**Hand-over after the visit: solar construction toy**

The customer sells science toys and supplies a large chain of toy and school shops. The chain reopens prices every year. The customer therefore wants to be able to change the source of the motor without touching the rest of the kit.

They need a six-in-one solar toy kit. From one kit a child builds one of these at a time, then takes it apart for the next:
- an airboat
- a windmill
- a plane on a desk stand
- a plane that circles round a stand
- a car
- a puppy that gets about the table by itself

Volume is 300,000 kits a year.

**What it has to do**
- Run on sunlight alone at 1 V, with no battery. The car must run on a smooth, level table in full sun.
- Go together without tools, screws, glue or soldering by the child.
- Survive 50 rebuilds. No joint that is undone between models may need more than 40 N.
- Take a hand pressing on the car's chassis with 20 N.
- Float in a basin as the airboat, with the motor dry.
- Live on a sunny window sill at up to 60 °C.
- Meet EN 71-1 for children of eight and over.

**Size and mass**
- No rigid piece longer than 150 mm, because the chain's carton is fixed.
- Every model stands under a shelf 270 mm above the table.
- The circling plane stays inside a 300 mm circle.
- The shops will display all six models side by side, built from six kits. Together they should weigh no more than 220 g.

The kit mates with nothing outside itself.

**Who makes it**

We are a plastics toy maker with a toolroom, moulding presses, printing, ultrasonic welding and packing lines. Our usual suppliers cover sheet metal, die casting, turned parts, wire and springs, rubber, foam and textiles, magnets, motors, electronics and cartons.

---

**What governs the sizes**

The sun gives little: 1 V and 75 mA is 75 mW at the very most. Running loads are therefore tiny, and friction is the enemy. The large forces come from hands: 20 N pressed on the car, and up to 40 N when a joint is pulled apart. I size the drive for friction and the plastic for hands. I draw all six models side by side, each from its own kit, so that every shared face is checked in every use.

**1. One winged gearbox for all six models**

Six separate drives would multiply the pieces. A plain motor block would need a fuselage, an axle carrier and a dog's body as well. Instead, one gearbox 34 mm long carries wings 46 mm across and 12 mm wide.
- It is the plane in two models.
- Its wing is the car's rear beam, and its shaft is the car's rear axle.
- Upside down, it is the puppy's body.
- It heads the windmill and drives the airboat.

The shaft comes out at both ends, so it takes two wheels or one propeller.

**2. One gear stage**

The motor is a 612 coreless type (6 x 12 mm), a common size with several sources. At the panel's 1 V and 75 mA it gives about 0.07 mN·m stalled and 10,000 rpm free.

The car weighs about 19 g, or 0.19 N. Its plain bearings drag about 0.19 N x 0.3 x 0.75 / 9 = 5 mN at the tread, and rolling adds roughly 2% of the weight, or 4 mN.
- Direct drive gives 0.07 mN·m / 9 mm = 8 mN, which leaves no reserve.
- With 8 teeth driving 26 the ratio is 3.25. At 85% efficiency the shaft has 0.07 x 3.25 x 0.85 = 0.19 mN·m, or 21 mN at the wheels, and runs free at about 3,000 rpm.
- A second stage would slow the propellers and add friction.

Module 0.3 sets the shafts 5.1 mm apart. Eight teeth need a profile shift of at least (17 - 8) / 17 = 0.53 to avoid undercut; I use 0.6. Both gears are acetal, for low friction. The shaft is 1.5 mm steel in 1.6 mm seats split between the shells.

**3. A hull that is also the stand**

A separate stand would be a second large moulding. The hull is 112.5 x 61 mm and stands either way up. Upturned, it has a blind socket for the mast and rungs for a leg and for the panel's strut.

The airboat weighs about 37 g, so it must displace 37 cm³. The lowest 10 mm of the hull averages about 41 cm² of waterplane, so it floats between 9 and 10 mm deep. The slot through the hull is walled up to 20 mm above the flat bottom, which keeps the inside dry.

The airboat's broad two-bladed propeller reaches below the hull's rim. It therefore turns about 3 mm behind the stern, with its tips about 9 mm above the water.

**4. The circling plane pushes itself round**

Turning the beam by a geared mast would need a second drive. With the panel on the stand, wires would also have to cross the pivot. I put panel, motor and propeller all on the beam, so nothing electrical crosses.

The beam hangs by a flared cup on the mast's domed tip and touches only at the point. The plane, about 7.5 g at 94 mm, is balanced by a steel weight (6.9 g at 70 mm) and by the pocket that holds it. Tilting the strut trims the rest. Three one-cent coins would weigh the same, but the kit would then build only five models until the child found them. The weight is 15 mm across and 5 mm thick, and is pressed into the pocket to stay, 0.05 mm tight at the floor. The drafted walls grip only its lowest 2 mm, and a pocket moulded 0.05 mm too wide would let it drop out when turned over. The pocket needs a barb over the weight, which isn't in the model yet; its hold is then to be tested.

Beam and pocket in one piece would be 177 mm long, over the carton's 150 mm. The pocket is therefore separate and slides into the same kind of hooks as a wing.

**5. Windmill, car and puppy**

The windmill's rotor has a radius of 88 mm. In one piece it would be 152 mm across two tips, again too long for the carton. Three loose blades fit on pins at the back of a car wheel, which saves a hub. The nose spigot's neck is 1.7 mm long, so that the blade roots clear its rear flange by 0.1 mm. At 1.5 mm they would strike the flange and hold the wheel 0.1 mm off its shoulder.

The car's front axle clicks into the chassis from below with its wheels on. The car has no steering.

Walking legs for the puppy would need cranks and a much slower shaft. Its legs are rigid instead. The tail fin, clipped on the shaft with its mass off centre, shakes the puppy along. It goes where the table lets it.

**6. Joints that survive rebuilding**

- **Shared faces.** Rungs and shaft spigots are 3.3 mm; leg tips, mast tip and chassis peg are 2.6 mm.
- **Push fits.** A closed bore would wear or depend on moulding scatter. Most fits that are undone are slit and spring open by 0.1 mm; the rear legs' flat tabs spread the walls of their sockets instead. On the puppy their pins also enter closed bores, 0.02 mm tight.
- **Permanent fits.** Spigots and small wheels grip their steel on a short closed land, 0.02 mm tight. I estimate 40 N to pull one off, against 24 N for a large wheel, so the spigot should stay behind. A bore 0.02 mm too wide wouldn't grip, though, and creep loosens the rest: the steel needs knurled ends, which it lacks so far.
- **Panel strut.** It has a C-clip at each end. The 7 g panel module, up to 38 mm from the strut's foot, needs 0.069 N x 38 mm = 2.6 mN·m. I estimate 8 mN·m when new, so a third of it must outlast creep; at 60 °C that isn't shown.
- **Steel ends.** Shaft and axle finish in blind plastic bores, so no built model leaves their ends bare.

**7. Wiring without a connector**

Two coil springs sit on the panel and two on the motor leads. The child bends a coil open and it pinches a bare wire. Wires are 90 mm long, or 230 mm for the two models on masts. Crossing them reverses the motor. The panel cannot exceed 75 mA even when shorted, so there is no fuse, and shade is the switch.

**Making**

- **26 ABS mouldings of 22 kinds.** At 300,000 kits a year, moulding is the only sensible route. ABS is stiff enough for push fits, springs in the clips and softens only near 90 °C, though under load it creeps well below that. Skins are mostly 1.15 to 1.5 mm, with 0.7° draft. Windows let the mould reach hooks and rungs, so only the mast needs a slide.
- **Pinion and gear.** Moulded acetal.
- **Shaft and axle.** Cut steel wire, nickel plated.
- **Balance weight.** Turned steel with its edges chamfered, nickel plated.
- **Terminal springs.** Coiled and tinned.
- **Foam pads.** Die-cut.
- **Bought.** Motor, two-cell resin panel and wires.

**Assembly and service**

1. In the factory, solder the springs to the panel and the motor leads, press the gear on the shaft, and press the balance weight into its pocket.
2. Press on the pinion and both spigots.
3. Lay motor, springs and shaft in the upper shell; press on the winged shell.
4. Stick the pads in the tray, lay in the panel and press on the frame.
5. Push propeller, wheels or fin on while the gearbox is in the hand, so that no mast or leg takes that force.
6. Build the model, clip on strut and panel, then connect the wires.

The shells press apart again to free a jammed gear.

**Check against the brief**

| Target | Verdict |
|---|---|
| 300,000 kits a year | Not shown: 28 mouldings x 300,000 = 8.4 million a year; cavities, cycle times and press hours are to be worked out |
| Six models from one kit | Met: the kit also holds the circling plane's balance weight |
| Motor from another source | Met for any 612 motor of like winding with a 0.8 mm shaft that stands out 4.8 mm |
| Sun only, 1 V | Met for the supply; how each model runs is to be tested |
| Car runs on a level table | 21 mN against about 9 mN; to be tested |
| Puppy moves by itself | To be tested |
| No tools, screws, glue or soldering | Met; the foam pads are self-adhesive |
| Joints undone below 40 N | Estimated at 30 N or less; to be tested |
| 50 rebuilds | To be tested |
| 20 N on the chassis | Up to 13 N goes through the wing: 13 x 11.7 mm / 7.2 mm³ = 21 MPa, about half of ABS's yield. The deck behind the drums bears more: 20 x 28 x 7 / 35 = 112 N·mm, and 112 / 4.0 mm³ = 28 MPa, two thirds of yield. Notches, heat and the wing's thin end are to be worked out; whole car to be tested |
| Airboat floats, motor dry | Draught worked above; trim and splashes to be tested |
| 60 °C | To be tested, clips above all |
| EN 71-1 | To be tested |
| Rigid pieces up to 150 mm | Met: the mast is longest at 131.5 mm |
| Under 270 mm | Met: windmill 237 mm (149 mm to the shaft plus 88 mm) |
| Inside a 300 mm circle | Met: the propeller tip sweeps 247 mm |
| Six models up to 220 g | 202 g estimated, with the balance weight; to be weighed |

**Weak spots still open**

- The clips lose grip as ABS creeps. If they fall below the panel's 2.6 mN·m, the strut needs tighter jaws or a plastic that creeps less.
- The weight's pocket still needs its barb, and shaft and axle their knurled ends.
- The struts have no stops. The car tips over if its strut is folded past 130°, the puppy past 80°. The chassis has to gain a stop short of 80°.
- On airboat and car the short wires let the strut rise by only 60°. Beyond that the child fits the long pair.

design.py (build123d, millimetres) builds the pieces and their assembly, and ends with product, the parts list, where each made piece names the folder of its shop programs. Its other words: bodies: what moves as one, the first standing still; joins: how the copies of a body hold; joints: a tree, each at 0 in the pose drawn; couples: gears, screws, belts and cables; cables: drawn only; order: each copy with the way it comes from, and how far; show: about six seconds of the product at work; yearly: how many are made in a year; spec: the ratings, loads, sizes and flows of such a product; drives: what moves each axis. Part 1 of 2:

FILE: design.py
"""6-in-1 solar robot kit: its six models, each built from a kit of its own, standing on one table."""

import math

from build123d import *


# Fits and faces that the whole kit shares
SPLIT_TIGHT, SPLIT = 0.1, 0.7  # push fits are slit, and spring open by this much on the diameter; the slit's width
PIN_LAND, PILOT = 1.4, 0.1  # a pin is full size only where its socket springs, and thinner by PILOT a side beyond
PRESS_TIGHT, PRESS_LAND, RELIEF = 0.02, 1.7, 0.06  # closed bores grip on a short land at their far end and are clear before it, so that a thumb seats them
PLAY = 0.2  # running and slip fit
DRAFT = 0.7
WALL = 1.15
LEAD_IN = 0.3
BAR = 3.3
PIN = 2.6  # leg tips, mast tip and chassis peg
DOWEL = 1.6  # pins between two shells
GAP = 4.4  # between the cheeks beside a rung
LINK = GAP - PLAY  # thickness of strut and legs
CLIP_D, CLIP_MOUTH, CLIP_TIGHT = 5.5, 2.9, 0.1  # plain C-clips of legs and tail
JAW_MOUTH, JAW_TIGHT, JAW_L, JAW_SLIT = 2.7, 0.2, 4.3, 0.6  # the strut's clips, slit so that their jaws spring and hold the panel by friction
LEAD_D = 1.2  # the loose wires, over their PVC
WIRE_D = 1.5  # steel wire of shaft and axle
SEAT_D, AXLE_SEAT_D = WIRE_D + 0.1, WIRE_D + 0.2  # the shaft's seats also keep the gears' centres
DETENT_D, DETENT_H, DIMPLE_H, DETENT_FLANK = 2.6, 0.35, 0.3, 30  # a pip in each channel clicks into a dimple of the wing or tongue, and presses it on the hooks
FORK_W, FORK_H, LUG_W = 10.1, 4.6, 1.7  # the front legs' fork: a clip between two stiff lugs

# Hull, lying bottom up: origin on the table under the mast socket, bow toward -x
HULL_H, HULL_W, BOW, STERN = 21, 61, -58, 54.5
HULL_WALL, BOW_L, STERN_R, RIM_H = 1.3, 42, 13, 1.6
HULL_ROWS = [  # height; bow, side and stern set in from the rim; slope of the skin
    (0, 1.2, 1.2, 1.2, 0), (5, 2.0, 1.8, 1.7, 8), (9, 3.2, 2.3, 2.1, 15), (12.5, 5.8, 2.9, 2.5, 28),
    (15.5, 10, 4.2, 3.3, 45), (18, 15.5, 7, 5.2, 62), (19.7, 21.5, 10.8, 8.2, 76), (HULL_H, 29, 16.5, 12.5, 85)]
TRUNK_X0, TRUNK_X1, TRUNK_Z, NOTCH_Z = 15, 50, 1, 11
FORK_ROOM, STOOL_SUNK, STOOL_T = FORK_W + 0.1, 1, 1.1  # in the trunk a fork stands between the front wall and a sunken stool
LEG_RUNG, STRUT_RUNG = (TRUNK_X0 + FORK_ROOM / 2, HULL_H - 2.6), (38.5, 16.5)  # x, z
BOAT_RUNG = (TRUNK_X0 + FORK_ROOM, 12)  # under the stool
RING_D, RING_H = 8.4, 0.6  # round the mast socket
MAST_Z = HULL_H + RING_H
POST_X, POST_Z = -25.5, 9  # socket for the chassis peg

# Mast: origin under the collar
MAST_L, PLUG_D, PLUG_L, COLLAR_D, COLLAR_H, TIP_L = 120, 5.6, 7, 9.6, 1.8, 4.5
MAST_ROWS = [(0, 3.7), (20, 5.1), (55, 6.1), (90, 5.1), (110, 3.7), (MAST_L, 2.8)]  # height, radius
MAST_WALL, MAST_RIBS, MAST_RIM = 1.5, (20, 60, 100), 0.42
PLUG_BORE, PLUG_SPLIT, PLUG_LAND = 3.2, 1.2, 2.8  # the plug is the half that springs, so that the hull's socket stays closed

# Gearbox: origin on the shaft at the nose, tail toward +x, motor on top
EGG = [  # x, half width, height above the shaft, depth below it
    (0, 4.4, 4.4, 4.0), (1.5, 6.2, 6.0, 4.9), (4, 8.1, 7.8, 5.8), (8, 9.5, 9.2, 6.5), (13, 10, 9.8, 6.7),
    (18, 10, 9.8, 6.6), (23, 9.5, 9.4, 6.1), (26.5, 7.9, 8.1, 5.4), (30, 6.1, 6.4, 4.5), (34, 4.0, 4.0, 3.2)]
EGG_L = EGG[-1][0]
WING_X, CHORD, SPAN, WING_T, WING_R = 17, 12, 46, 2.2, 4.8
WING_SOCKET_Y, WING_SOCKET_Z, BELLY_X, BELLY_Z, SOCKET_D = 19.4, -5.1, 21, -7.3, 4.6
WING_ROOT_T, WING_RIB_Y, DIMPLE_X, DIMPLE_Y = 1.9, 15.2, 19.5, 13  # the wing is thick from the body out to a cross rib
WELL, WELL_Z = 0.8, -2.4  # the belly socket stands free in a ring groove, so that it can spring
FIN_BAR, FIN_BAR_L, FIN_WINDOW = (29, 5.0), 6.6, (25.8, 32.3, 3.4)  # x, z; length; from x, to x, width
EAR = [(22.9, 6.6), (22.9, 9.8), (23.7, 9.8), (26.6, 6.6)]  # x, z: beside each wire slot
SPRING_D, SPRING_L, SPRING_FREE, SPRING_WIRE = 4, 9, 10.5, 0.4
POD_X, POD_Y, POD_SLOT, SLOT_Y = 20, 6.1, (23.6, 25.5), 4.3
SHELL_PINS = [(8, 6.6, DOWEL), (31.2, 3.4, 1.2)]  # x, y, diameter
MOTOR_D, MOTOR_L, MOTOR_X, ROTOR_D, ROTOR_L = 6, 12, 10.7, 0.8, 4.8  # 612 coreless motor
VENT_Y, BARB = 1.2, 0.35
MODULE, PINION_TEETH, GEAR_TEETH, SHIFT, BACKLASH = 0.3, 8, 26, 0.6, 0.1
PINION_TIP, GEAR_TIP, TIP_ROOM = 1.64, 4.04, 0.12  # radii: contact ratio 1.3, and 1.13 with the shaft at the far side of its seats
MOTOR_Z = MODULE * (PINION_TEETH + GEAR_TEETH) / 2
PINION_X, PINION_W, PINION_COLLAR, COLLAR_OVER = 5.8, 2.3, 1.8, 0.05
GEAR_X, GEAR_W, HUB_D, HUB_L = 7.1, 1.4, 3.2, 3.4
SHAFT_L, SPIGOT_L, SPIGOT_LAND, SPIGOT_AT = 45, 5, 1.6, 20.5  # the spigots' shoulders stand SPIGOT_AT each side of the wing

# Solar module: origin in the middle of the seam, nose toward -x
PANEL_L, PANEL_W, FRAME_H, TRAY_H, SKIN = 52, 33.2, 2.8, 3.6, 1.15
NOSE_ARC, NOSE_R, END_ARC, END_R = 22.5, 9.5, 36, 7.5
WINDOW_X, WINDOW_L, WINDOW_W = -3, 31.4, 25
CELLS_L, CELLS_W, CELLS_T, CELL_L, CELL_W, CELL_T = 32.6, 26.2, 2.65, 28.6, 10.2, 0.3
FLOOR_Z, CELLS_Z = -2.4, FRAME_H - SKIN - CELL_T
TERMINAL_X, TERMINAL_Y, TERMINAL_Z, TERMINAL_SLOT = WINDOW_X + CELLS_L / 2, 6.5, -0.4, (15.2, 17.5)
FRAME_PINS = [(-22.2, -3.5), (-22.2, 3.5), (22, 0)]
TRAY_RUNG, KEEL_Z = (1, -5.4), -7.4
PAD_L, PAD_W, PAD_T, PAD_AT = 8, 6, 2, (-1.5, 9.5)
STRUT_L, STRUT_T, KNEE = 33, 3.2, (26.5, -4.2)

# Legs: origin in the middle of the shoulder, tip toward -y
LEG_W, LEG_L, ANKLE_W, TOE_L, LEG_CROWN = 12.4, 29.5, 6, 4, 1.7
FRONT_RAKE, REAR_RAKE = -8, (LEG_W - ANKLE_W) / 2
LEG_CLIP_Y, LEG_CLIP_T = 2.6, 3.2
TAB_W, TAB_T, TAB_L, TAB_PIN_D, TAB_PIN_L = 8.4, 2.4, 3.4, 2, 3.4
TAB_LAND, TAB_FIT = (3.8, 1.8), 0.03  # the tab is full thickness only where its socket's walls spring; its edges are clear
RIDGE_W, RIDGE_L = 1.3, 3  # on the tab's outer face; it fills the axle's slot
NOTCH_Y = 2.3

# Chassis: origin under the front axle on its lower edge, bumper toward +x
DRUM_R, DRUM_Z, DRUM_Y = 6.3, 1, 17
BOX_X, BOX_L, BOX_Y, BOX_H = -17, 12.6, 15, 6
BOX_WINDOW = (BOX_X + 1.2, BOX_X + 4.8, 9)  # from x, to x, out to y: the wide end of the window over a hook
DECK_Z, DECK_T, ARCH_Z = 4.6, 1.4, 2.3
BUMPER_BAR, BUMPER_Y, BUMPER_Z, CHEEK_Z = (10, 7.6), 11.6, 1.8, 1.2
PEG_X, PEG_L = -9.5, 3.5
PEG_Z = -NOTCH_Y - 0.1 - WING_T - BELLY_Z
FRONT_LEG_Y, REAR_LEG_Y = BOX_Y - WALL - 0.1 - LEG_CLIP_T / 2, DRUM_Y - WALL - TAB_T / 2
PRONG_Y, PRONG_W = 9.3, 2.4
PRONG_T, PRONG_Z, THROAT = 1, 1.2, 1.2  # spring prongs that hang from the drums' roofs, and the gap between their barbs
HOOK_W, HOOK_T, HOOK_RAMP = 1.3, 1.1, 0.4  # hooks under a wing or tongue
GUIDE = CHORD / 2 + 0.05  # half the channel that it slides in
WHEELBASE, AXLE_L = 35, 42

# Wheels: origin on the back of the rim, face toward +z
BIG_D, BIG_W, BIG_DOME, BIG_HUB, BIG_HUB_D, SKIRT_H = 18, 4.4, 5.4, -1.1, 4.9, 2.7
SMALL_D, SMALL_W, SMALL_DOME, SMALL_HUB, SMALL_HUB_D = 14.6, 4.4, 5.0, -0.4, 3.7
AXLE_Z = DECK_Z - (BIG_D - SMALL_D) / 2
BLADE_PIN_R, BLADE_PIN_D, BLADE_PIN_LAND, EYE_D = 5.4, 2.4, 1.2, 4.2

# Blades and propellers: along x; rows are radius, pitch angle
ROTOR_R, ROOT_R, ROOT_W, BLADE_T, CAMBER = 88, 3.2, 10, 1.2, 2
BLADE_ROWS = list(zip(range(10, ROTOR_R + 8, 8), (0, 16, 24, 24, 22.5, 21, 19.5, 18, 17, 16, 15)))
PROP_R, SPINNER_D, SPINNER_L, PROP_T, PROP_Z = 27, 8.4, 8.5, 1.0, 2.6
PROP_ROWS = [(1, 34), (9, 32), (18, 27), (PROP_R + 1, 22)]
PADDLE_R, PADDLE_W, PADDLE_PITCH, PADDLE_HUB_D, PADDLE_HUB_L, PADDLE_Z = 29.5, 12, 25, 5.5, 7, 3.2
FIN_EDGE = [(-1.8, 1.5), (1.5, 7.5), (7, 13), (13, 14.8), (15.6, 11), (15.2, 3.5), (13.3, -1.4)]  # from the clip round the tip to the heel
FIN_FOOT = [(5.2, -0.5), (4.4, 0), (3.6, 0.7)]  # it stands on the gearbox's tail, and keeps the heel off the spigot
FIN_T, FIN_TIP_T, FIN_CLIP_T, FIN_STEP = 1.4, 1.1, 3.0, (14, 52)  # the tip is thinner beyond a step: its distance from the clip, and its bearing

# Beam: origin on its pivot, level with the top of its arms, plane toward +x
BEAM_X0, BEAM_X1, BEAM_H, BEAM_T = -47, 83, 4.5, 1.2
BEAM_W = CHORD + 2 * BEAM_T
ARCH_H, ARCH_X, ARCH_BEND = 17.5, 21, 12
PIVOT_Z, BEAM_SLOT, BEAM_RUNG, WIRE_HOLE = 12.6, (-31, -15), (-24.5, -2), (-35, 3.4, 2)
CUP_R, CUP_DEPTH, CUP_FLARE, CUP_D = 1.3, 2.6, 25, 6  # the pivot's cup is flared, so that the beam hangs on the mast's point alone
WING_GRIP = 12  # how far the wing goes into the beam
DETENT_IN = DIMPLE_Y - SPAN / 2 + WING_GRIP  # the pips, from the beam's ends
POCKET_L, POCKET_CHORD, POCKET_DEPTH, POCKET_W, TONGUE_L = 47, 41.5, 17.5, 4.95, 9
WEIGHT_D, WEIGHT_T = 15, 5  # the pocket's drafted walls close on it near the floor

LOW = (Align.CENTER, Align.CENTER, Align.MIN)
SIDES = (-1, 1)
SLOPE = math.tan(math.radians(DRAFT))


# Sketches and bodies that several pieces use

def patch(x0, x1, y0, y1, z=0, radius=0):
    """A level rectangle, by its edges."""
    with BuildSketch(Plane.XY.offset(z)) as sketch:
        with Locations(((x0 + x1) / 2, (y0 + y1) / 2)):
            if radius:
                RectangleRounded(abs(x1 - x0), abs(y1 - y0), radius)
            else:
                Rectangle(abs(x1 - x0), abs(y1 - y0))
    return sketch.sketch


def outline(plane, *corners):
    with BuildSketch(plane) as sketch:
        with BuildLine():
            Polyline(*corners, close=True)
        make_face()
    return sketch.sketch


def discs(z, diameter, *centres):
    with BuildSketch(Plane.XY.offset(z)) as sketch:
        with Locations(*centres):
            Circle(diameter / 2)
    return sketch.sketch


def rung(x, z, y=0, diameter=BAR):
    """The section of a crosswise bar."""
    with BuildSketch(Plane.XZ.offset(-y)) as sketch:
        with Locations((x, z)):
            Circle(diameter / 2)
    return sketch.sketch


def clip_mouth(x, y, angle, mouth=CLIP_MOUTH, tight=CLIP_TIGHT, slit=0.0):
    """The bore of a C-clip, tight on a rung, its flared mouth, and the slit behind it."""
    half = mouth / 2
    with BuildSketch() as sketch:
        with Locations(Location((x, y, 0), angle)):
            Circle((BAR - tight) / 2)
            Polygon((0, -half), (1.1, -half), (3.6, -half - 0.9), (3.6, half + 0.9), (1.1, half), (0, half), align=None)
            if slit:
                with Locations((-JAW_L / 2, 0)):
                    SlotOverall(JAW_L, slit)
    return sketch.sketch


def socket(x, y, z, diameter, depth, lead=LEAD_IN):
    """A round socket with its lead-in, from its mouth at z; a negative depth runs down."""
    r, way = diameter / 2, math.copysign(1, depth)
    with BuildPart() as bore:
        revolve(outline(Plane.XZ, (0, 0), (r + LEAD_IN * 0.7, 0), (r, way * lead), (r, depth), (0, depth)), Axis.Z)
    return Pos(x, y, z) * bore.part


def split_socket(x, y, z, pin, depth, split, reach, *ways):
    """A push-fit socket that springs round its pin: its boss is slit toward each of the angles ways, as deep as split and out to the radius reach."""
    with BuildPart() as bore:
        add(socket(0, 0, 0, pin - SPLIT_TIGHT, depth))
        for angle in ways:
            extrude(Rot(0, 0, angle) * patch(0, reach, -SPLIT / 2, SPLIT / 2), math.copysign(split, depth), taper=DRAFT)
    return Pos(x, y, z) * bore.part


def press_bore(x, y, z, pin, depth, held=None, land=PRESS_LAND, tight=PRESS_TIGHT):
    """A closed bore for a pin that goes in as far as held, or to the bottom: lead-in, relief, and the land that grips the pin's end."""
    way, r, clear, start = math.copysign(1, depth), (pin - tight) / 2, (pin + RELIEF) / 2, (held or abs(depth)) - land
    wall = [(0, 0), (clear + 0.2, 0), (clear, LEAD_IN), (clear, start - 0.2), (r, start), (r, abs(depth)), (0, abs(depth))]
    with BuildPart() as bore:
        revolve(outline(Plane.XZ, *[(across, way * along) for across, along in wall]), Axis.Z)
    return Pos(x, y, z) * bore.part


def peg(x, y, z, diameter, length, land=None, end=0.0):
    """A round pin from its root at z; a negative length runs down. Beyond a land it thins to a pilot. Its end is chamfered, or rounded with the radius end."""
    r, way, long = diameter / 2, math.copysign(1, length), abs(length)
    tip = r - PILOT if land else r
    shank = [(0, long), (0, 0), (r, 0), *([(r, land), (tip, land + 0.4)] if land else []), (tip, long - (end or LEAD_IN))]
    flat = (tip - (end or LEAD_IN * 0.8), long)
    with BuildPart() as pin:
        with BuildSketch(Plane.XZ) as section:
            with BuildLine():
                Polyline(*[(across, way * along) for across, along in [flat, *shank]])
                start, stop = [(across, way * along) for across, along in (shank[-1], flat)]
                TangentArc(start, stop, tangent=(0, way)) if end else Line(start, stop)
            make_face()
        revolve(section.sketch, Axis.Z)
    return Pos(x, y, z) * pin.part


def pip(x, y, z, height):
    """A low cone that hangs from z: a detent or, cut from a face, its dimple."""
    with BuildPart() as cone:
        revolve(outline(Plane.XZ, (0, 0), (DETENT_D / 2, 0), (DETENT_D / 2 - height / math.tan(math.radians(DETENT_FLANK)), -height), (0, -height)), Axis.Z)
    return Pos(x, y, z) * cone.part


def hook(mouth, end, side, top):
    """A hook along x under the edge of a wing or tongue, with a ramp at the end where that comes in."""
    ramp = mouth + math.copysign(3 * HOOK_RAMP, end - mouth)
    corners = [(mouth, top - HOOK_T), (end, top - HOOK_T), (end, top), (ramp, top), (mouth, top - HOOK_RAMP)]
    with BuildPart() as ledge:
        extrude(outline(Plane.XZ.offset(-side * (GUIDE - HOOK_W)), *corners), HOOK_W + 0.5, dir=(0, side, 0))
    return ledge.part


# Hull

def hull_section(z, bow, side, stern):
    half, tip, end = HULL_W / 2 - side, BOW + bow, STERN - stern
    shoulder, r = BOW + BOW_L + 0.45 * bow, STERN_R - 0.6 * side
    with BuildSketch(Plane.XY.offset(z)) as sketch:
        with BuildLine():
            Bezier((tip, 0), (tip, 0.56 * half), (tip + 0.44 * (shoulder - tip), half), (shoulder, half))
            Line((shoulder, half), (end - r, half))
            RadiusArc((end - r, half), (end, half - r), r)
            Line((end, half - r), (end, r - half))
            RadiusArc((end, r - half), (end - r, -half), r)
            Line((end - r, -half), (shoulder, -half))
            Bezier((shoulder, -half), (tip + 0.44 * (shoulder - tip), -half), (tip, -0.56 * half), (tip, 0))
        make_face()
    return sketch.sketch


def hull_body(wall=0.0):
    """The hull's skin or, with a wall, the room inside it, which runs out past the rim."""
    sections = []
    for z, *insets, slope in HULL_ROWS:
        down, inward = wall * math.sin(math.radians(slope)), wall * math.cos(math.radians(slope))
        sections.append(hull_section(z - (down if z else 0.3 * wall), *(inset + inward for inset in insets)))
    with BuildPart() as body:
        loft(sections)
    return body.part


def trunk_waist():
    """The line, x and z, along which the trunk is narrowest: it runs through the three rungs."""
    line = [(TRUNK_X0 - 1, LEG_RUNG[1]), (LEG_RUNG[0] + 1.7, LEG_RUNG[1])]
    for x, z in (BOAT_RUNG, STRUT_RUNG):
        line += [(x - 1.7, z), (x + 1.7, z)]
    return line + [(TRUNK_X1 - 2, NOTCH_Z), (STERN + 1, NOTCH_Z)]


def waisted(waist, top, half=GAP / 2, slope=SLOPE):
    """A slab from z = 0 to the top that is drafted both ways from its waist, a line of x and z; as it stands, a slot for the strut or a leg."""
    sections = []
    for x, z in waist:
        up, down = half + slope * (top - z), half + slope * z
        sections.append(outline(Plane.YZ.offset(x), (half, z), (up, top), (-up, top), (-half, z), (-down, 0), (down, 0)))
    with BuildPart() as slab:
        loft(sections, ruled=True)
    return slab.part


def trunk_slot():
    """The slot through the trunk, and its notch in the stern."""
    top = HULL_H + 1
    with BuildPart() as slot:
        add(waisted(trunk_waist(), top))
        front, waist = TRUNK_X0, LEG_RUNG[1]
        ends = [(front, waist), (front - SLOPE * (top - waist), top), (STERN + 1, top), (STERN + 1, NOTCH_Z),
                (TRUNK_X1, NOTCH_Z), (TRUNK_X1 + SLOPE * NOTCH_Z, 0), (front - SLOPE * waist, 0)]
        extrude(outline(Plane.XZ, *ends), GAP, both=True, mode=Mode.INTERSECT)
    return slot.part


BOAT_GEARBOX_X = BOAT_RUNG[0] - FRONT_RAKE + BELLY_X
BOAT_GEARBOX_Z = BOAT_RUNG[1] - LEG_CLIP_Y - LEG_L + BELLY_Z
FLOOR_RIB_X = BOAT_GEARBOX_X - WING_X - REAR_RAKE
FLOOR_RIB_Z = BOAT_GEARBOX_Z - WING_SOCKET_Z + LEG_L


def make_hull():
    cheek, tab_x, tab_y = GAP / 2 + 1.3, TAB_W / 2 + TAB_FIT, (TAB_T - SPLIT_TIGHT) / 2
    with BuildPart() as room:
        add(hull_body(HULL_WALL))
        # trunk, mast boss and the post for the chassis
        extrude(patch(TRUNK_X0 - 1.3, STERN + 2, -cheek, cheek, TRUNK_Z), HULL_H, taper=-DRAFT, mode=Mode.SUBTRACT)
        extrude(discs(MAST_Z - PLUG_L - 1.8, PLUG_D + 2.4, (0, 0)), HULL_H, taper=-DRAFT, mode=Mode.SUBTRACT)
        extrude(discs(POST_Z, SOCKET_D, (POST_X, 0)), HULL_H, taper=-DRAFT, mode=Mode.SUBTRACT)
        add(split_socket(POST_X, 0, POST_Z, PIN, PEG_L + 0.5, PEG_L + 0.5, SOCKET_D, 0, 180))
        extrude(discs(POST_Z + PEG_L + 0.5, PIN - 0.3, (POST_X, 0)), HULL_H - POST_Z - PEG_L - 2, taper=DRAFT)
        # two floor ribs each side, bridged to a socket for a leg's tab
        with BuildSketch(Plane.XY.offset(FLOOR_RIB_Z)) as ribs:
            for side in SIDES:
                with Locations(*[(FLOOR_RIB_X + end * (tab_x + 0.5), side * (cheek + HULL_W / 2 - 1) / 2) for end in SIDES]):
                    Rectangle(1, HULL_W / 2 - cheek + 1)
                with Locations((FLOOR_RIB_X, side * WING_SOCKET_Y)):
                    Rectangle(2 * tab_x + 2, 2 * tab_y + 2)
                    Rectangle(2 * tab_x, 2 * tab_y, mode=Mode.SUBTRACT)
        extrude(ribs.sketch, HULL_H, taper=-0.55, mode=Mode.SUBTRACT)
        for side in SIDES:
            half = (RIDGE_W + PLAY) / 2
            extrude(patch(FLOOR_RIB_X - half, FLOOR_RIB_X + half, side * WING_SOCKET_Y, side * (WING_SOCKET_Y + tab_y + 1.4), FLOOR_RIB_Z), RIDGE_L + PLAY, taper=DRAFT)
    with BuildPart() as hull:
        extrude(hull_section(0, 0, 0, 0), RIM_H)
        fillet(hull.edges().group_by(Axis.Z)[-1], 0.8)
        add(hull_body())
        extrude(discs(HULL_H - 0.3, RING_D, (0, 0)), RING_H + 0.3)
        fillet(hull.edges().sort_by(Axis.Z)[-1], 0.5)
        add(room.part, mode=Mode.SUBTRACT)
        add(trunk_slot(), mode=Mode.SUBTRACT)
        add(press_bore(0, 0, MAST_Z, PLUG_D, -PLUG_L - 0.5, PLUG_L, PLUG_LAND, SPLIT_TIGHT), mode=Mode.SUBTRACT)
        for x, z in (LEG_RUNG, BOAT_RUNG, STRUT_RUNG):
            extrude(rung(x, z), GAP / 2 + 0.5, both=True)
        # the stool: the rear lug of the desk plane's leg stands on its step and leans on its back
        (x, z), step, top = BOAT_RUNG, HULL_H - FORK_H, HULL_H - STOOL_SUNK
        stool = [(x - STOOL_T - 0.06, z), (x - STOOL_T, step), (x, step), (x + 0.03, top - LEAD_IN), (x + LEAD_IN, top), (x + STOOL_T, top), (x + STOOL_T + 0.1, z)]
        extrude(outline(Plane.XZ, *stool), GAP / 2 + 0.5, both=True)
    return hull.part


# Mast

def mast_profile(plane, radius, both=False):
    """The mast's side line with each radius r turned into radius(r), closed along the axis or mirrored."""
    points = [(radius(r), z) for z, r in MAST_ROWS]
    with BuildSketch(plane) as sketch:
        with BuildLine():
            Spline(*points)
            Polyline(points[-1], (0, MAST_L), (0, 0), points[0])
        make_face()
        if both:
            mirror(about=Plane.YZ)
    return sketch.sketch


def make_mast():
    reach = COLLAR_D
    ends = [COLLAR_H + 0.7, *MAST_RIBS, MAST_L - 1]
    with BuildPart() as bays:
        for low, high in zip(ends, ends[1:]):
            wide, narrow = 0.45, 0.45 + 2 * reach * SLOPE
            extrude(outline(Plane.XZ, (-reach, low + narrow), (reach, low + wide), (reach, high - wide), (-reach, high - narrow)), reach, both=True)
    with BuildPart() as hollow:
        revolve(mast_profile(Plane.YZ, lambda r: r - MAST_WALL), Axis.Z, 180)
        extrude(mast_profile(Plane.YZ, lambda r: r - MAST_WALL, both=True), reach)
        with BuildPart():  # the open side is cut back to a flat rim
            extrude(patch(0, reach, -reach, reach), MAST_L)
            extrude(mast_profile(Plane.XZ, lambda r: r * MAST_RIM), reach, both=True, mode=Mode.SUBTRACT)
        add(bays.part, mode=Mode.INTERSECT)
    with BuildPart() as mast:
        Cylinder(COLLAR_D / 2, COLLAR_H, align=LOW)
        fillet(mast.edges().filter_by(GeomType.CIRCLE).sort_by(Axis.Z)[-1], 0.9)
        revolve(mast_profile(Plane.XZ, lambda r: r), Axis.Z)
        add(peg(0, 0, 0, PLUG_D, -PLUG_L))
        # the tip is domed: the beam turns on a point
        add(peg(0, 0, MAST_L, PIN, TIP_L, PIN_LAND, 1.1))
        fillet([e for e in mast.edges().filter_by(GeomType.CIRCLE).filter_by_position(Axis.Z, MAST_L - 0.01, MAST_L + 0.01) if e.radius < PIN * 0.6], 0.25)
        add(hollow.part, mode=Mode.SUBTRACT)
        extrude(discs(-PLUG_L, PLUG_BORE, (0, 0)), PLUG_L + 0.8, taper=1, mode=Mode.SUBTRACT)
        extrude(patch(0, PLUG_D, -PLUG_SPLIT / 2, PLUG_SPLIT / 2, -PLUG_L), PLUG_L - LEAD_IN, mode=Mode.SUBTRACT)
        # a notch in each rib pinches the two long wires
        floor, wide = LEAD_D / 2 - 1.1, LEAD_D / 2 - 0.1
        for z in MAST_RIBS:
            notch = [(floor, -wide), (reach, -wide - SLOPE * reach), (reach, wide + SLOPE * reach), (floor, wide)]
            extrude(outline(Plane.XY.offset(z), *notch), 1, both=True, mode=Mode.SUBTRACT)
    return mast.part


# Gearbox

def egg(side, wall=0.0):
    """The upper (side 1) or lower (side -1) half of the gearbox's body or, with a wall, the room in it."""
    sections = []
    for k, row in enumerate(EGG):
        x = row[0] + 0.1 * ((k == len(EGG) - 1) - (k == 0))
        before, after = EGG[max(k - 1, 0)], EGG[min(k + 1, len(EGG) - 1)]
        wide, high = (row[i] - wall * math.hypot(1, (after[i] - before[i]) / (after[0] - before[0])) for i in (1, 2 if side > 0 else 3))
        with BuildSketch(Plane.YZ.offset(x)) as sketch:
            with BuildLine():
                Bezier((wide, 0), (wide, side * high), (0, side * high), weights=[1, 0.5 ** 0.5, 1])
                Bezier((0, side * high), (-wide, side * high), (-wide, 0), weights=[1, 0.5 ** 0.5, 1])
                Line((-wide, 0), (wide, 0))
            make_face()
        sections.append(sketch.sketch)
    with BuildPart() as body:
        loft(sections)
        lean = SLOPE * SPAN / 4
        ends = [(wall, 0), (wall + lean, side * SPAN / 4), (EGG_L - wall - lean, side * SPAN / 4), (EGG_L - wall, 0), (EGG_L / 2, -side)]
        extrude(outline(Plane.XZ, *ends), SPAN, both=True, mode=Mode.INTERSECT)
    return body.part


def arch(x, y, z, radius, foot=0.0):
    """A U section across x, round on top and open toward the seam."""
    with BuildSketch(Plane.YZ.offset(x)) as sketch:
        with BuildLine():
            ThreePointArc((y - radius, z), (y, z + radius), (y + radius, z))
            Polyline((y + radius, z), (y + radius, foot), (y - radius, foot), (y - radius, z))
        make_face()
    return sketch.sketch


def shaft_seat(diameter):
    with BuildSketch(Plane.YZ) as sketch:
        Circle(diameter / 2)
    return sketch.sketch


def spring_pockets():
    with BuildPart() as pockets:
        for side in SIDES:
            extrude(arch(POD_X - 1, side * POD_Y, SPRING_D / 2, SPRING_D / 2 + 0.1, -1), SPRING_L + 2)
        extrude(patch(POD_X, POD_X + SPRING_L, -SPAN, SPAN, SPRING_D + 0.2), -SPRING_D - 2, taper=-DRAFT, mode=Mode.INTERSECT)
    return pockets.part


def make_motor_shell():
    r, back, pod_end = MOTOR_D / 2, MOTOR_X + MOTOR_L, POD_X + SPRING_L + WALL
    jaw, barb = r - 0.02, r - BARB
    barb_z = MOTOR_Z - math.sqrt(r ** 2 - barb ** 2)
    with BuildPart() as room:
        add(egg(1, WALL))
        # the motor's seat: a spine, two barbed jaws, and a stop at each end
        extrude(patch(MOTOR_X - 0.5, back + 0.5, -VENT_Y, VENT_Y, MOTOR_Z + r), 3, mode=Mode.SUBTRACT)
        for side in SIDES:
            corners = [(jaw, 11), (jaw, MOTOR_Z - 0.4), (barb, barb_z), (barb, barb_z - 0.3), (r + 0.1, barb_z - 1.3), (jaw + 1, barb_z - 1.3), (jaw + 1.11, 11)]
            extrude(outline(Plane.YZ.offset(MOTOR_X + 0.6), *[(side * y, z) for y, z in corners]), MOTOR_L - 1.2, dir=(1, 0, 0), mode=Mode.SUBTRACT)
            extrude(patch(POD_X - 1.2, POD_X + 0.1, side * 5.2, side * 10, 1), 9, taper=-DRAFT, mode=Mode.SUBTRACT)
            extrude(patch(pod_end - 2.2, pod_end, side * 3.05, side * 8, 0), 9, taper=-DRAFT, mode=Mode.SUBTRACT)
            for x, y, d in SHELL_PINS:
                extrude(discs(0, d + 1.9, (x, side * y)), 10, taper=-DRAFT, mode=Mode.SUBTRACT)
        for x in (MOTOR_X - 0.05 - WALL, back + 0.05):
            extrude(patch(x, x + WALL, -r - 1, r + 1, MOTOR_Z + 1.9), 3, mode=Mode.SUBTRACT)
    with BuildPart() as pods:
        for side in SIDES:
            extrude(arch(POD_SLOT[0] + 0.5, side * POD_Y, SPRING_D / 2, SPRING_D / 2 + WALL), pod_end - POD_SLOT[0] - 0.5)
        extrude(patch(0, pod_end, -SPAN, SPAN), SPRING_D + 2, taper=DRAFT, mode=Mode.INTERSECT)
        fillet([e for e in pods.edges() if e.center().X > pod_end - 0.2 and e.center().Z > 0.1], 1)
    with BuildPart() as shell:
        add(egg(1))
        add(pods.part)
        for side in SIDES:
            extrude(outline(Plane.XZ.offset(-side * (SLOT_Y - 0.15)), *EAR), 1, dir=(0, -side, 0))
        with BuildPart() as ends:  # of the fin's bar, where they stand out of the skin
            extrude(rung(*FIN_BAR), FIN_BAR_L / 2, both=True)
            fillet(ends.edges().filter_by(GeomType.CIRCLE), 0.8)
        add(room.part, mode=Mode.SUBTRACT)
        add(spring_pockets(), mode=Mode.SUBTRACT)
        # windows: nose, pinion, the two over the motor, the wire slots and the one for the fin
        with BuildSketch(Plane.XY.offset(2.5)) as windows:
            with Locations((2.9, 0)):
                Rectangle(2.2, 3.8)
            with BuildLine():
                ThreePointArc((5.3, -3.5), (8.3, 0), (5.3, 3.5))
                Line((5.3, 3.5), (5.3, -3.5))
            make_face()
        extrude(windows.sketch, 9, mode=Mode.SUBTRACT)
        for side in SIDES:
            extrude(patch(MOTOR_X + 0.3, back - 0.3, side * VENT_Y, side * jaw, MOTOR_Z), 6, taper=-DRAFT, mode=Mode.SUBTRACT)
            extrude(patch(*POD_SLOT, side * SLOT_Y, side * 12, -1), 12, taper=-DRAFT, mode=Mode.SUBTRACT)
            for x, y, d in SHELL_PINS:
                add(split_socket(x, side * y, 0, d, d + 1.2, d + 1.2, d / 2 + 1.3, -90 * side - 65, -90 * side + 65), mode=Mode.SUBTRACT)
        x0, x1, wide = FIN_WINDOW
        extrude(patch(x0, x1, -wide / 2, wide / 2, 1.5), 9, mode=Mode.SUBTRACT)
        extrude(rung(*FIN_BAR), wide / 2 + 0.7, both=True)
        extrude(shaft_seat(SEAT_D), EGG_L, mode=Mode.SUBTRACT)
    return shell.part


def make_wing_shell():
    x0, x1, pod_end = WING_X - CHORD / 2, WING_X + CHORD / 2, POD_X + SPRING_L + WALL
    with BuildPart() as room:
        add(egg(-1, WALL))
        # thrust ribs beside the gear: a web ties the front one to the nose, and two gussets back the rear one
        front, rear = GEAR_X - HUB_L / 2 - 0.15 - WALL, GEAR_X + HUB_L / 2 + 0.15
        for x, half in ((front, 2), (rear, 3.2)):
            extrude(patch(x, x + WALL, -half, half), -8, taper=-DRAFT, mode=Mode.SUBTRACT)
        extrude(patch(0, front + WALL / 2, -WALL / 2, WALL / 2, -1.1), -7, taper=-DRAFT, mode=Mode.SUBTRACT)
        with BuildPart(mode=Mode.SUBTRACT):
            for side in SIDES:
                extrude(patch(rear + WALL / 2, rear + 6, side * 2.15, side * 3.1), -8, taper=-DRAFT)
            extrude(outline(Plane.XZ, (rear, 0.5), (rear + 5.8, -5.8), (rear + 5.8, -9), (rear, -9)), CHORD, both=True, mode=Mode.INTERSECT)
        # the belly socket's well, and ribs that carry the springs
        extrude(discs(WELL_Z + WALL, SOCKET_D + 2 * WELL + 1.9, (BELLY_X, 0)), -7, taper=-DRAFT, mode=Mode.SUBTRACT)
        for side in SIDES:
            extrude(patch(BELLY_X - WALL / 2, BELLY_X + WALL / 2, side * 2.4, side * 11), -8, taper=-DRAFT, mode=Mode.SUBTRACT)
            extrude(patch(POD_SLOT[1] + 0.2, POD_SLOT[1] + 0.2 + WALL, side * 1.5, side * 11), -8, taper=-DRAFT, mode=Mode.SUBTRACT)
            for x, y, d in SHELL_PINS:
                extrude(discs(0, d + 1, (x, side * y)), -8, taper=-DRAFT, mode=Mode.SUBTRACT)
    with BuildPart() as wings:
        extrude(patch(x0, x1, -SPAN / 2, SPAN / 2, 0, WING_R), -WING_T)
        fillet(wings.edges().group_by(Axis.Z)[-1], 0.7)
        extrude(patch(x0 + 1.2, x1 - 1.2, 1.2 - SPAN / 2, SPAN / 2 - 1.2, -WALL, WING_R - 1.2), -WING_T, mode=Mode.SUBTRACT)
        extrude(patch(x0 + 1, x1 - 1, -WING_RIB_Y, WING_RIB_Y, -1), 1 - WING_ROOT_T)
        for side in SIDES:
            extrude(patch(x0 + 1, x1 - 1, side * WING_RIB_Y, side * (WING_RIB_Y + 1), -1), 1 - WING_T)
            add(pip(DIMPLE_X, side * DIMPLE_Y, 0, DIMPLE_H), mode=Mode.SUBTRACT)
        extrude(discs(-WALL, SOCKET_D, *[(WING_X, side * WING_SOCKET_Y) for side in SIDES]), WING_SOCKET_Z + WALL, taper=DRAFT)
        for side in SIDES:
            add(split_socket(WING_X, side * WING_SOCKET_Y, WING_SOCKET_Z, PIN, TOE_L + 0.1, TOE_L - 0.2, SOCKET_D / 2 + 0.3, 0, 180), mode=Mode.SUBTRACT)
    with BuildPart() as shell:
        add(egg(-1))
        add(wings.part)
        pod_y = POD_Y + SPRING_D / 2 + WALL
        extrude(patch(POD_SLOT[0] + 0.5, pod_end, -pod_y, pod_y, 0, 1), -1.5)
        add(room.part, mode=Mode.SUBTRACT)
        extrude(discs(WELL_Z, SOCKET_D + 2 * WELL, (BELLY_X, 0)), BELLY_Z, taper=-DRAFT, mode=Mode.SUBTRACT)
        extrude(discs(WELL_Z, SOCKET_D, (BELLY_X, 0)), BELLY_Z - WELL_Z, taper=DRAFT)
        add(split_socket(BELLY_X, 0, BELLY_Z, PIN, 6.5, WELL_Z - BELLY_Z - 0.8, SOCKET_D / 2 + 0.3, 0, 180), mode=Mode.SUBTRACT)
        extrude(patch(10.8, 14.2, -2, 2, -3), -6, mode=Mode.SUBTRACT)
        for side in SIDES:
            extrude(patch(*POD_SLOT, side * (SLOT_Y + 1), side * 12, 1), -9, taper=-DRAFT, mode=Mode.SUBTRACT)
            for x, y, d in SHELL_PINS:
                add(peg(x, side * y, 0, d, d + 0.9, d / 2 + LEAD_IN))
        extrude(shaft_seat(SEAT_D), EGG_L, mode=Mode.SUBTRACT)
        extrude(Pos(2) * shaft_seat(SEAT_D + 0.3), 10, mode=Mode.SUBTRACT)
    return shell.part


def gear_outline(teeth, shift, tip, mate_tip, thinner):
    """Involute teeth of 20 degrees, one of them on +x."""
    pitch, pressure = MODULE * teeth / 2, math.radians(20)
    base, root = pitch * math.cos(pressure), MOTOR_Z - mate_tip - TIP_ROOM
    thick = MODULE * (math.pi / 2 + 2 * shift * math.tan(pressure)) - thinner
    involute = lambda angle: math.tan(angle) - angle
    half = lambda r: thick / (2 * pitch) + involute(pressure) - involute(math.acos(min(base / r, 1)))
    start = max(base, root)
    radii = [start + (tip - start) * f for f in (0, 0.15, 0.4, 0.7, 1)]
    at = lambda r, angle: (r * math.cos(angle), r * math.sin(angle))
    with BuildSketch() as sketch:
        with BuildLine():
            for k in range(teeth):
                middle, step = 2 * math.pi * k / teeth, 2 * math.pi / teeth
                for side in SIDES:
                    Spline(*[at(r, middle + side * half(r)) for r in radii])
                    if root < start:
                        Line(at(root, middle + side * half(start)), at(start, middle + side * half(start)))
                ThreePointArc(at(tip, middle - half(tip)), at(tip, middle), at(tip, middle + half(tip)))
                ThreePointArc(at(root, middle + half(start)), at(root, middle + step / 2), at(root, middle + step - half(start)))
        make_face()
    return sketch.sketch


def make_pinion():
    with BuildPart() as pinion:
        extrude(gear_outline(PINION_TEETH, SHIFT, PINION_TIP, GEAR_TIP, 0.1 * BACKLASH), PINION_W)
        extrude(discs(PINION_W, 2 * (PINION_TIP + COLLAR_OVER), (0, 0)), PINION_COLLAR)
        add(press_bore(0, 0, PINION_W + PINION_COLLAR, ROTOR_D, -PINION_W - PINION_COLLAR), mode=Mode.SUBTRACT)
    return pinion.part


def make_gear():
    with BuildPart() as gear:
        extrude(gear_outline(GEAR_TEETH, -SHIFT, GEAR_TIP, PINION_TIP, 0.9 * BACKLASH), GEAR_W / 2, both=True)
        Cylinder(HUB_D / 2, HUB_L)
        add(socket(0, 0, HUB_L / 2, WIRE_D - PRESS_TIGHT, -HUB_L), mode=Mode.SUBTRACT)  # tight all along: the maker presses it on
    return gear.part


def steel_rod(length):
    with BuildPart() as rod:
        Cylinder(WIRE_D / 2, length)
        chamfer(rod.edges().filter_by(GeomType.CIRCLE), 0.2)
    return rod.part


def make_shaft():
    return steel_rod(SHAFT_L)


def make_axle():
    return steel_rod(AXLE_L)


def spigot(*flanges):
    """A shaft end: origin on its shoulder, the spigot toward +z, and behind it flanges of (diameter, thickness)."""
    with BuildPart() as end:
        add(peg(0, 0, 0, BAR, SPIGOT_L, SPIGOT_LAND, 0.7))
        z = 0
        for diameter, thickness in flanges:
            extrude(discs(z, diameter, (0, 0)), -thickness)
            fillet(end.edges().filter_by(GeomType.CIRCLE).filter_by_position(Axis.Z, z - 0.01, z + 0.01).sort_by(SortBy.RADIUS)[-1], 0.35)
            z -= thickness
        add(press_bore(0, 0, z, WIRE_D, SHAFT_L / 2 - SPIGOT_AT - z), mode=Mode.SUBTRACT)
    return end.part


def make_nose_spigot():
    return spigot((5, 1.7), (7.2, 1.3))  # the neck clears the windmill's blade roots


def make_tail_spigot():
    return spigot((4.6, 1.4))


def make_motor_can():
    with BuildPart() as can:
        Cylinder(MOTOR_D / 2, MOTOR_L, align=LOW)
        fillet(can.edges().filter_by(GeomType.CIRCLE), 0.3)
        extrude(discs(0, 1.8, (0, 0)), -0.5)
        extrude(discs(-0.5, ROTOR_D + 0.04, (0, 0)), MOTOR_L - 1, mode=Mode.SUBTRACT)
        extrude(discs(1.4, MOTOR_D - 0.8, (0, 0)), MOTOR_L - 4.3, mode=Mode.SUBTRACT)
    return can.part


def make_motor_rotor():
    with BuildPart() as rotor:
        extrude(discs(-ROTOR_L, ROTOR_D, (0, 0)), ROTOR_L + MOTOR_L - 1.6)
        extrude(discs(1.5, MOTOR_D - 1.2, (0, 0)), MOTOR_L - 4.5)
    return rotor.part


def make_terminal_spring():
    """The room that its coils take."""
    with BuildPart() as spring:
        Cylinder(SPRING_D / 2, SPRING_L, align=LOW)
        Cylinder(SPRING_D / 2 - SPRING_WIRE, SPRING_L, align=LOW, mode=Mode.SUBTRACT)
    return spring.part


# Solar module

def module_outline(inset=0.0):
    half, end = PANEL_W / 2 - inset, PANEL_L / 2 - inset
    corner = lambda arc: end - arc + inset + math.sqrt((arc - inset) ** 2 - half ** 2)
    nose, tail = -corner(NOSE_ARC), corner(END_ARC)
    with BuildSketch() as sketch:
        with BuildLine():
            ThreePointArc((nose, half), (-end, 0), (nose, -half))
            Line((nose, -half), (tail, -half))
            ThreePointArc((tail, -half), (end, 0), (tail, half))
            Line((tail, half), (nose, half))
        make_face()
        fillet(sketch.vertices().group_by(Axis.X)[0], NOSE_R - inset)
        fillet(sketch.vertices().group_by(Axis.X)[-1], END_R - inset)
    return sketch.sketch


def terminal_slots(grown=0.0):
    with BuildSketch() as sketch:
        for side in SIDES:
            add(patch(TERMINAL_SLOT[0] - grown, TERMINAL_SLOT[1] + grown, side * (3.8 - grown), side * PANEL_W))
            add(patch(TERMINAL_SLOT[0] - grown, TERMINAL_SLOT[1] + 1 + grown, side * (3.8 - grown), side * (5.6 + grown)))
    return sketch.sketch


def terminal_beds(way):
    """The springs' beds in the frame (way 1) or the tray (way -1)."""
    with BuildPart() as beds:
        for side in SIDES:
            with BuildSketch(Plane.YZ.offset(TERMINAL_X - 0.1)) as bed:
                with Locations((side * TERMINAL_Y, TERMINAL_Z - way * 2)):
                    SlotCenterToCenter(4, SPRING_D + 0.06, rotation=90)
            extrude(bed.sketch, SPRING_L + 0.1)
    return beds.part


def spring_stops():
    """Two ribs behind each spring, on which its end coil bears"""
    with BuildSketch() as sketch:
        for side in SIDES:
            for rib in SIDES:
                y = side * TERMINAL_Y + rib * (SPRING_D / 2 - SPRING_WIRE)
                add(patch(TERMINAL_X + SPRING_L, PANEL_L, y - 0.5, y + 0.5))
    return sketch.sketch


def make_panel_frame():
    with BuildPart() as room:
        extrude(module_outline(SKIN), FRAME_H - SKIN)
        fillet(room.edges().group_by(Axis.Z)[-1], 0.5)
        extrude(terminal_slots(SKIN), FRAME_H, mode=Mode.SUBTRACT)
        extrude(discs(0, DOWEL + 1, *FRAME_PINS), FRAME_H, mode=Mode.SUBTRACT)
        extrude(Pos(0.1) * spring_stops(), FRAME_H, mode=Mode.SUBTRACT)  # set back, to pass the spring that the tray already holds
    with BuildPart() as frame:
        extrude(module_outline(), FRAME_H)
        fillet(frame.edges().group_by(Axis.Z)[-1], 1.5)
        add(room.part, mode=Mode.SUBTRACT)
        add(terminal_beds(1), mode=Mode.SUBTRACT)
        extrude(terminal_slots(), FRAME_H, mode=Mode.SUBTRACT)
        window = patch(WINDOW_X - WINDOW_L / 2, WINDOW_X + WINDOW_L / 2, -WINDOW_W / 2, WINDOW_W / 2, FRAME_H - SKIN, 0.5)
        extrude(window, SKIN, taper=-15, mode=Mode.SUBTRACT)
        for x, y in FRAME_PINS:
            add(peg(x, y, 0, DOWEL, -2, DOWEL / 2 + 0.1))
    return frame.part


def make_panel_tray():
    x, z = TRAY_RUNG
    front, back = WINDOW_X - CELLS_L / 2, WINDOW_X + CELLS_L / 2
    with BuildPart() as room:
        extrude(module_outline(SKIN), FLOOR_Z)
        fillet(room.edges().group_by(Axis.Z)[0], 0.8)
        extrude(terminal_slots(SKIN), -TRAY_H, mode=Mode.SUBTRACT)
        extrude(discs(0, DOWEL + 1.9, *FRAME_PINS), -TRAY_H, mode=Mode.SUBTRACT)
        extrude(spring_stops(), -TRAY_H, mode=Mode.SUBTRACT)
        # ribs that centre the panel
        for side in SIDES:
            for rib in (-12, 6):
                extrude(patch(rib, rib + SKIN, side * (CELLS_W / 2 + 0.1), side * PANEL_W), -TRAY_H, mode=Mode.SUBTRACT)
        extrude(patch(-PANEL_L, front, -SKIN / 2, SKIN / 2), -TRAY_H, mode=Mode.SUBTRACT)
        extrude(patch(back + 0.1, back + 0.1 + SKIN, -3.4, 3.4), -TRAY_H, mode=Mode.SUBTRACT)
    with BuildPart() as tray:
        extrude(module_outline(), -TRAY_H)
        fillet(tray.edges().group_by(Axis.Z)[0], 1.9)
        # two keels carry the rung
        for side in SIDES:
            with BuildSketch(Plane.XZ) as keel:
                with BuildLine():
                    end, flat = PANEL_L / 2 - 3, -TRAY_H - 0.9
                    FilletPolyline((-end, 0.5 - TRAY_H), (2 - end, flat), (x - 9, flat), (x, KEEL_Z - 0.3), (x + 9, flat), (end - 2, flat), (end, 0.5 - TRAY_H), radius=3)
                    Line((end, 0.5 - TRAY_H), (-end, 0.5 - TRAY_H))
                make_face()
            with BuildPart():
                extrude(keel.sketch, GAP, both=True)
                section = [(GAP / 2, 1 - TRAY_H), (GAP / 2, KEEL_Z - 1), (GAP / 2 + 1.2, KEEL_Z - 1), (GAP / 2 + 1.27, 1 - TRAY_H)]
                extrude(outline(Plane.YZ, *[(side * y, high) for y, high in section]), PANEL_L, both=True, mode=Mode.INTERSECT)
        add(room.part, mode=Mode.SUBTRACT)
        add(terminal_beds(-1), mode=Mode.SUBTRACT)
        extrude(terminal_slots(), -TRAY_H, taper=-DRAFT, mode=Mode.SUBTRACT)
        with BuildSketch() as windows:
            add(patch(x - 3.6, x + 3.6, -GAP / 2, GAP / 2))
            add(patch(-16, -7, -1.9, 1.9, radius=1.8))
            add(patch(6.6, 11.6, -1.9, 1.9, radius=1.8))
            for side in SIDES:
                add(patch(-17.5, 4.5, side * 4.7, side * 6))
                add(patch(-16.5, -7, side * 7.4, side * 10.4, radius=1))
                add(patch(8.2, 10.6, side * 4.6, side * 12.8))
        extrude(windows.sketch, -TRAY_H, mode=Mode.SUBTRACT)
        extrude(rung(x, z), GAP / 2 + 0.3, both=True)
        with BuildSketch(Plane.XY.offset(-TRAY_H)) as recesses:
            for side in SIDES:
                add(patch(-8.5, 4.5, side * 7.4, side * 10.4))
                add(patch(6, 8.6, side * 4.6, side * 10.4))
        extrude(recesses.sketch, 0.15, mode=Mode.SUBTRACT)
        for along, across in FRAME_PINS:
            add(split_socket(along, across, 0, DOWEL, FLOOR_Z + 0.1, -FLOOR_Z - 0.1, DOWEL + 0.3, 90, -90), mode=Mode.SUBTRACT)
    return tray.part


CELL_Y = CELL_W / 2 + 0.8


def make_solar_panel():
    with BuildPart() as panel:
        extrude(patch(-CELLS_L / 2, CELLS_L / 2, -CELLS_W / 2, CELLS_W / 2, 0, 1), CELLS_T)
        for side in SIDES:
            extrude(patch(-CELL_L / 2, CELL_L / 2, side * CELL_Y - CELL_W / 2, side * CELL_Y + CELL_W / 2, CELLS_T), -CELL_T, mode=Mode.SUBTRACT)
    return panel.part


def make_solar_cell():
    with BuildPart() as cell:
        Box(CELL_L, CELL_W, CELL_T, align=LOW)
        # collector fingers and their bus bar
        with Locations((0, 0, CELL_T)):
            with GridLocations(0, CELL_W / 4.5, 1, 4):
                Box(CELL_L - 2, 0.35, 0.15, align=LOW)
            with Locations((CELL_L / 2 - 1.2, 0, 0)):
                Box(1.6, CELL_W - 0.8, 0.15, align=LOW)
    return cell.part


def make_pad():
    with BuildPart() as pad:
        extrude(patch(-PAD_L / 2, PAD_L / 2, -PAD_W / 2, PAD_W / 2, 0, 0.5), PAD_T)
    return pad.part


FOOT_MOUTH = 180 + math.degrees(math.atan2(KNEE[1], KNEE[0]))
HEAD_MOUTH = math.degrees(math.atan2(-KNEE[1], STRUT_L - KNEE[0]))


def strut_shank(width, short=0.0):
    knee = Vector(KNEE)
    head = Vector(STRUT_L, 0)
    with BuildSketch() as sketch:
        with BuildLine():
            path = FilletPolyline(knee.normalized() * short, knee, head + (knee - head).normalized() * short, radius=4)
        SlotArc(path.wire(), width)
    return sketch.sketch


def make_strut():
    with BuildPart() as strut:
        extrude(strut_shank(STRUT_T), LINK / 2, both=True)
        extrude(discs(0, CLIP_D, (0, 0), (STRUT_L, 0)), LINK / 2, both=True)
        for x, angle in ((0, FOOT_MOUTH), (STRUT_L, HEAD_MOUTH)):
            extrude(clip_mouth(x, 0, angle, JAW_MOUTH, JAW_TIGHT, JAW_SLIT), LINK, both=True, mode=Mode.SUBTRACT)
        for side in SIDES:
            extrude(Pos(0, 0, side * 0.7) * strut_shank(STRUT_T - 2, JAW_L + 1.7), LINK, dir=(0, 0, side), mode=Mode.SUBTRACT)
    return strut.part


# Legs

def leg_shank(rake, top, bottom, wall=0.0):
    """A leg between two distances from its shoulder, crowned outside (+z) or, with a wall, the hollow in it."""
    sections = []
    for down in (top, bottom):
        middle, half = rake * down / LEG_L, (LEG_W + (ANKLE_W - LEG_W) * down / LEG_L) / 2 - 1.05 * wall
        apex, edge = LINK / 2 - wall, LINK / 2 - LEG_CROWN - 0.6 * wall
        with BuildSketch(Plane.XZ.offset(down)) as section:
            with BuildLine():
                ThreePointArc((middle - half, edge), (middle, apex), (middle + half, edge))
                Polyline((middle + half, edge), (middle + half, -LINK / 2), (middle - half, -LINK / 2), (middle - half, edge))
            make_face()
        sections.append(section.sketch)
    with BuildPart() as shank:
        loft(sections, ruled=True)
    return shank.part


def leg(rake, full=None):
    """The body that all four legs share, with its round tip; it stays solid within the sketch full."""
    with BuildPart() as body:
        add(leg_shank(rake, 0, LEG_L))
        fillet([e for e in body.edges().group_by(Axis.Y)[0] if e.center().Z > 0.1 - LINK / 2], 1.1)
        with BuildPart(mode=Mode.SUBTRACT):
            add(leg_shank(rake, WALL, LEG_L - 2, WALL))
            if full:
                extrude(full, LINK, both=True, mode=Mode.SUBTRACT)
        add(Rot(90, 0, 0) * peg(rake, 0, LEG_L - 1, PIN, TOE_L + 1, PIN_LAND + 1))
    return body.part


def make_front_leg_left():
    with BuildPart() as part:
        add(leg(FRONT_RAKE))
        with BuildSketch() as fork:
            with Locations((0, LEG_CLIP_Y)):
                Circle(CLIP_D / 2)
            add(patch(-1.3, 1.3, -0.5, 1))  # a narrow neck leaves the jaws free to spring
            add(clip_mouth(0, LEG_CLIP_Y, 90), mode=Mode.SUBTRACT)
            # the lugs fill the chassis box or the trunk's stool, and take a knock off the clip
            for side in SIDES:
                outer, inner = side * FORK_W / 2, side * (FORK_W / 2 - LUG_W)
                add(patch(inner, outer, -0.5, FORK_H))
            fillet([v for v in fork.vertices() if abs(abs(v.X) - FORK_W / 2) < 0.01 and v.Y > 0], 0.5)
        extrude(fork.sketch, LEG_CLIP_T / 2, both=True)
    return part.part

def make_rear_leg_left():
    wing_edge = PEG_X + BELLY_X - WING_X + CHORD / 2
    with BuildPart() as part:
        # a notch takes the edge of the puppy's wing
        add(leg(REAR_RAKE, patch(-LEG_W, wing_edge + 0.1 + WALL, 0, -NOTCH_Y - WING_T - PLAY - WALL)))
        extrude(patch(-LEG_W, wing_edge + 0.1, -NOTCH_Y, -NOTCH_Y - WING_T - PLAY), LINK, both=True, mode=Mode.SUBTRACT)
        half = TAB_W / 2
        tab = outline(Plane.XY, (-half, -0.5), (half, -0.5), (half, TAB_L - 0.7), (half - 0.7, TAB_L), (0.7 - half, TAB_L), (-half, TAB_L - 0.7))
        extrude(tab, TAB_T / 2 - PILOT, both=True)
        wide, long = TAB_LAND
        land = [(-0.5, 0), (-0.5, TAB_T / 2), (long, TAB_T / 2), (long + 0.4, TAB_T / 2 - PILOT), (long + 0.4, 0)]
        for side in SIDES:
            extrude(outline(Plane.YZ, *[(y, side * z) for y, z in land]), wide / 2, both=True)
        extrude(patch(-RIDGE_W / 2, RIDGE_W / 2, -0.5, RIDGE_L), LINK / 2 - 0.1)
        add(Rot(-90, 0, 0) * peg(0, 0, TAB_L, TAB_PIN_D, TAB_PIN_L))
    return part.part


def make_front_leg_right():
    with BuildPart() as part:
        add(make_front_leg_left())
        mirror(about=Plane.YZ, mode=Mode.REPLACE)
    return part.part


def make_rear_leg_right():
    with BuildPart() as part:
        add(make_rear_leg_left())
        mirror(about=Plane.YZ, mode=Mode.REPLACE)
    return part.part


# Chassis

def bumper_path(side):
    """Half the bumper's centre line: out of a drum, up, and in to the cheek."""
    x, z = BUMPER_BAR
    poles = [(DRUM_R - 0.9, BUMPER_Y, BUMPER_Z), (x - 2.2, BUMPER_Y, BUMPER_Z), (x, BUMPER_Y, BUMPER_Z),
             (x, BUMPER_Y - 2.5, z), (x, BUMPER_Y - 4, z), (x, BUMPER_Y - 5.5, z), (x, GAP / 2 + 0.8, z)]
    curve = Edge.make_bezier(*[(along, side * across, high) for along, across, high in poles])
    return Edge.make_spline([curve @ (k / 12) for k in range(13)])


def drum_section(y, radius):
    with BuildSketch(Plane.XZ.offset(-y)) as sketch:
        with BuildLine():
            ThreePointArc((-radius, DRUM_Z), (0, DRUM_Z + radius), (radius, DRUM_Z))
            Polyline((radius, DRUM_Z), (radius, 0), (-radius, 0), (-radius, DRUM_Z))
        make_face()
    return sketch.sketch


def drum_body(side, wall=0.0):
    """A drum's outside or, with a wall, the room in it, which ends at the socket for a leg."""
    near, far = (GAP / 2 + wall + 0.1, REAR_LEG_Y - TAB_T / 2 - wall) if wall else (1, DRUM_Y)
    top = DRUM_Z + DRUM_R + 1
    lean = SLOPE * top
    with BuildPart() as body:
        extrude(drum_section(0, DRUM_R - wall), DRUM_Y + 1, dir=(0, side, 0))
        ends = [(near, -1), (far, -1), (far - lean, top), (near + lean, top)]
        extrude(outline(Plane.YZ, *[(side * y, z) for y, z in ends]), DRUM_R + 1, both=True, mode=Mode.INTERSECT)
        if not wall:
            fillet([e for e in body.edges() if side * e.center().Y > DRUM_Y - 1 and e.center().Z > 0.1], 0.7)
    return body.part


BUMPER_WAIST = [(BUMPER_BAR[0] - 1.8, BUMPER_BAR[1]), (BUMPER_BAR[0] + 4, BUMPER_BAR[1])]
SLOT_WAIST, CHEEK_WAIST = [(-DRUM_R - 0.1, DECK_Z), (4.5, DECK_Z), *BUMPER_WAIST], [(3, DRUM_Z), (DRUM_R + 0.2, DRUM_Z), *BUMPER_WAIST]


def belly_arch():
    """The room under the drums in which the puppy's gearbox lies."""
    with BuildPart() as room:
        with BuildSketch(Plane.YZ.offset(-DRUM_R - 0.5)):
            with BuildLine():
                ThreePointArc((-8, 0), (0, ARCH_Z), (8, 0))
                Line((8, 0), (-8, 0))
            make_face()
        extrude(amount=2 * DRUM_R + 1)
    return room.part
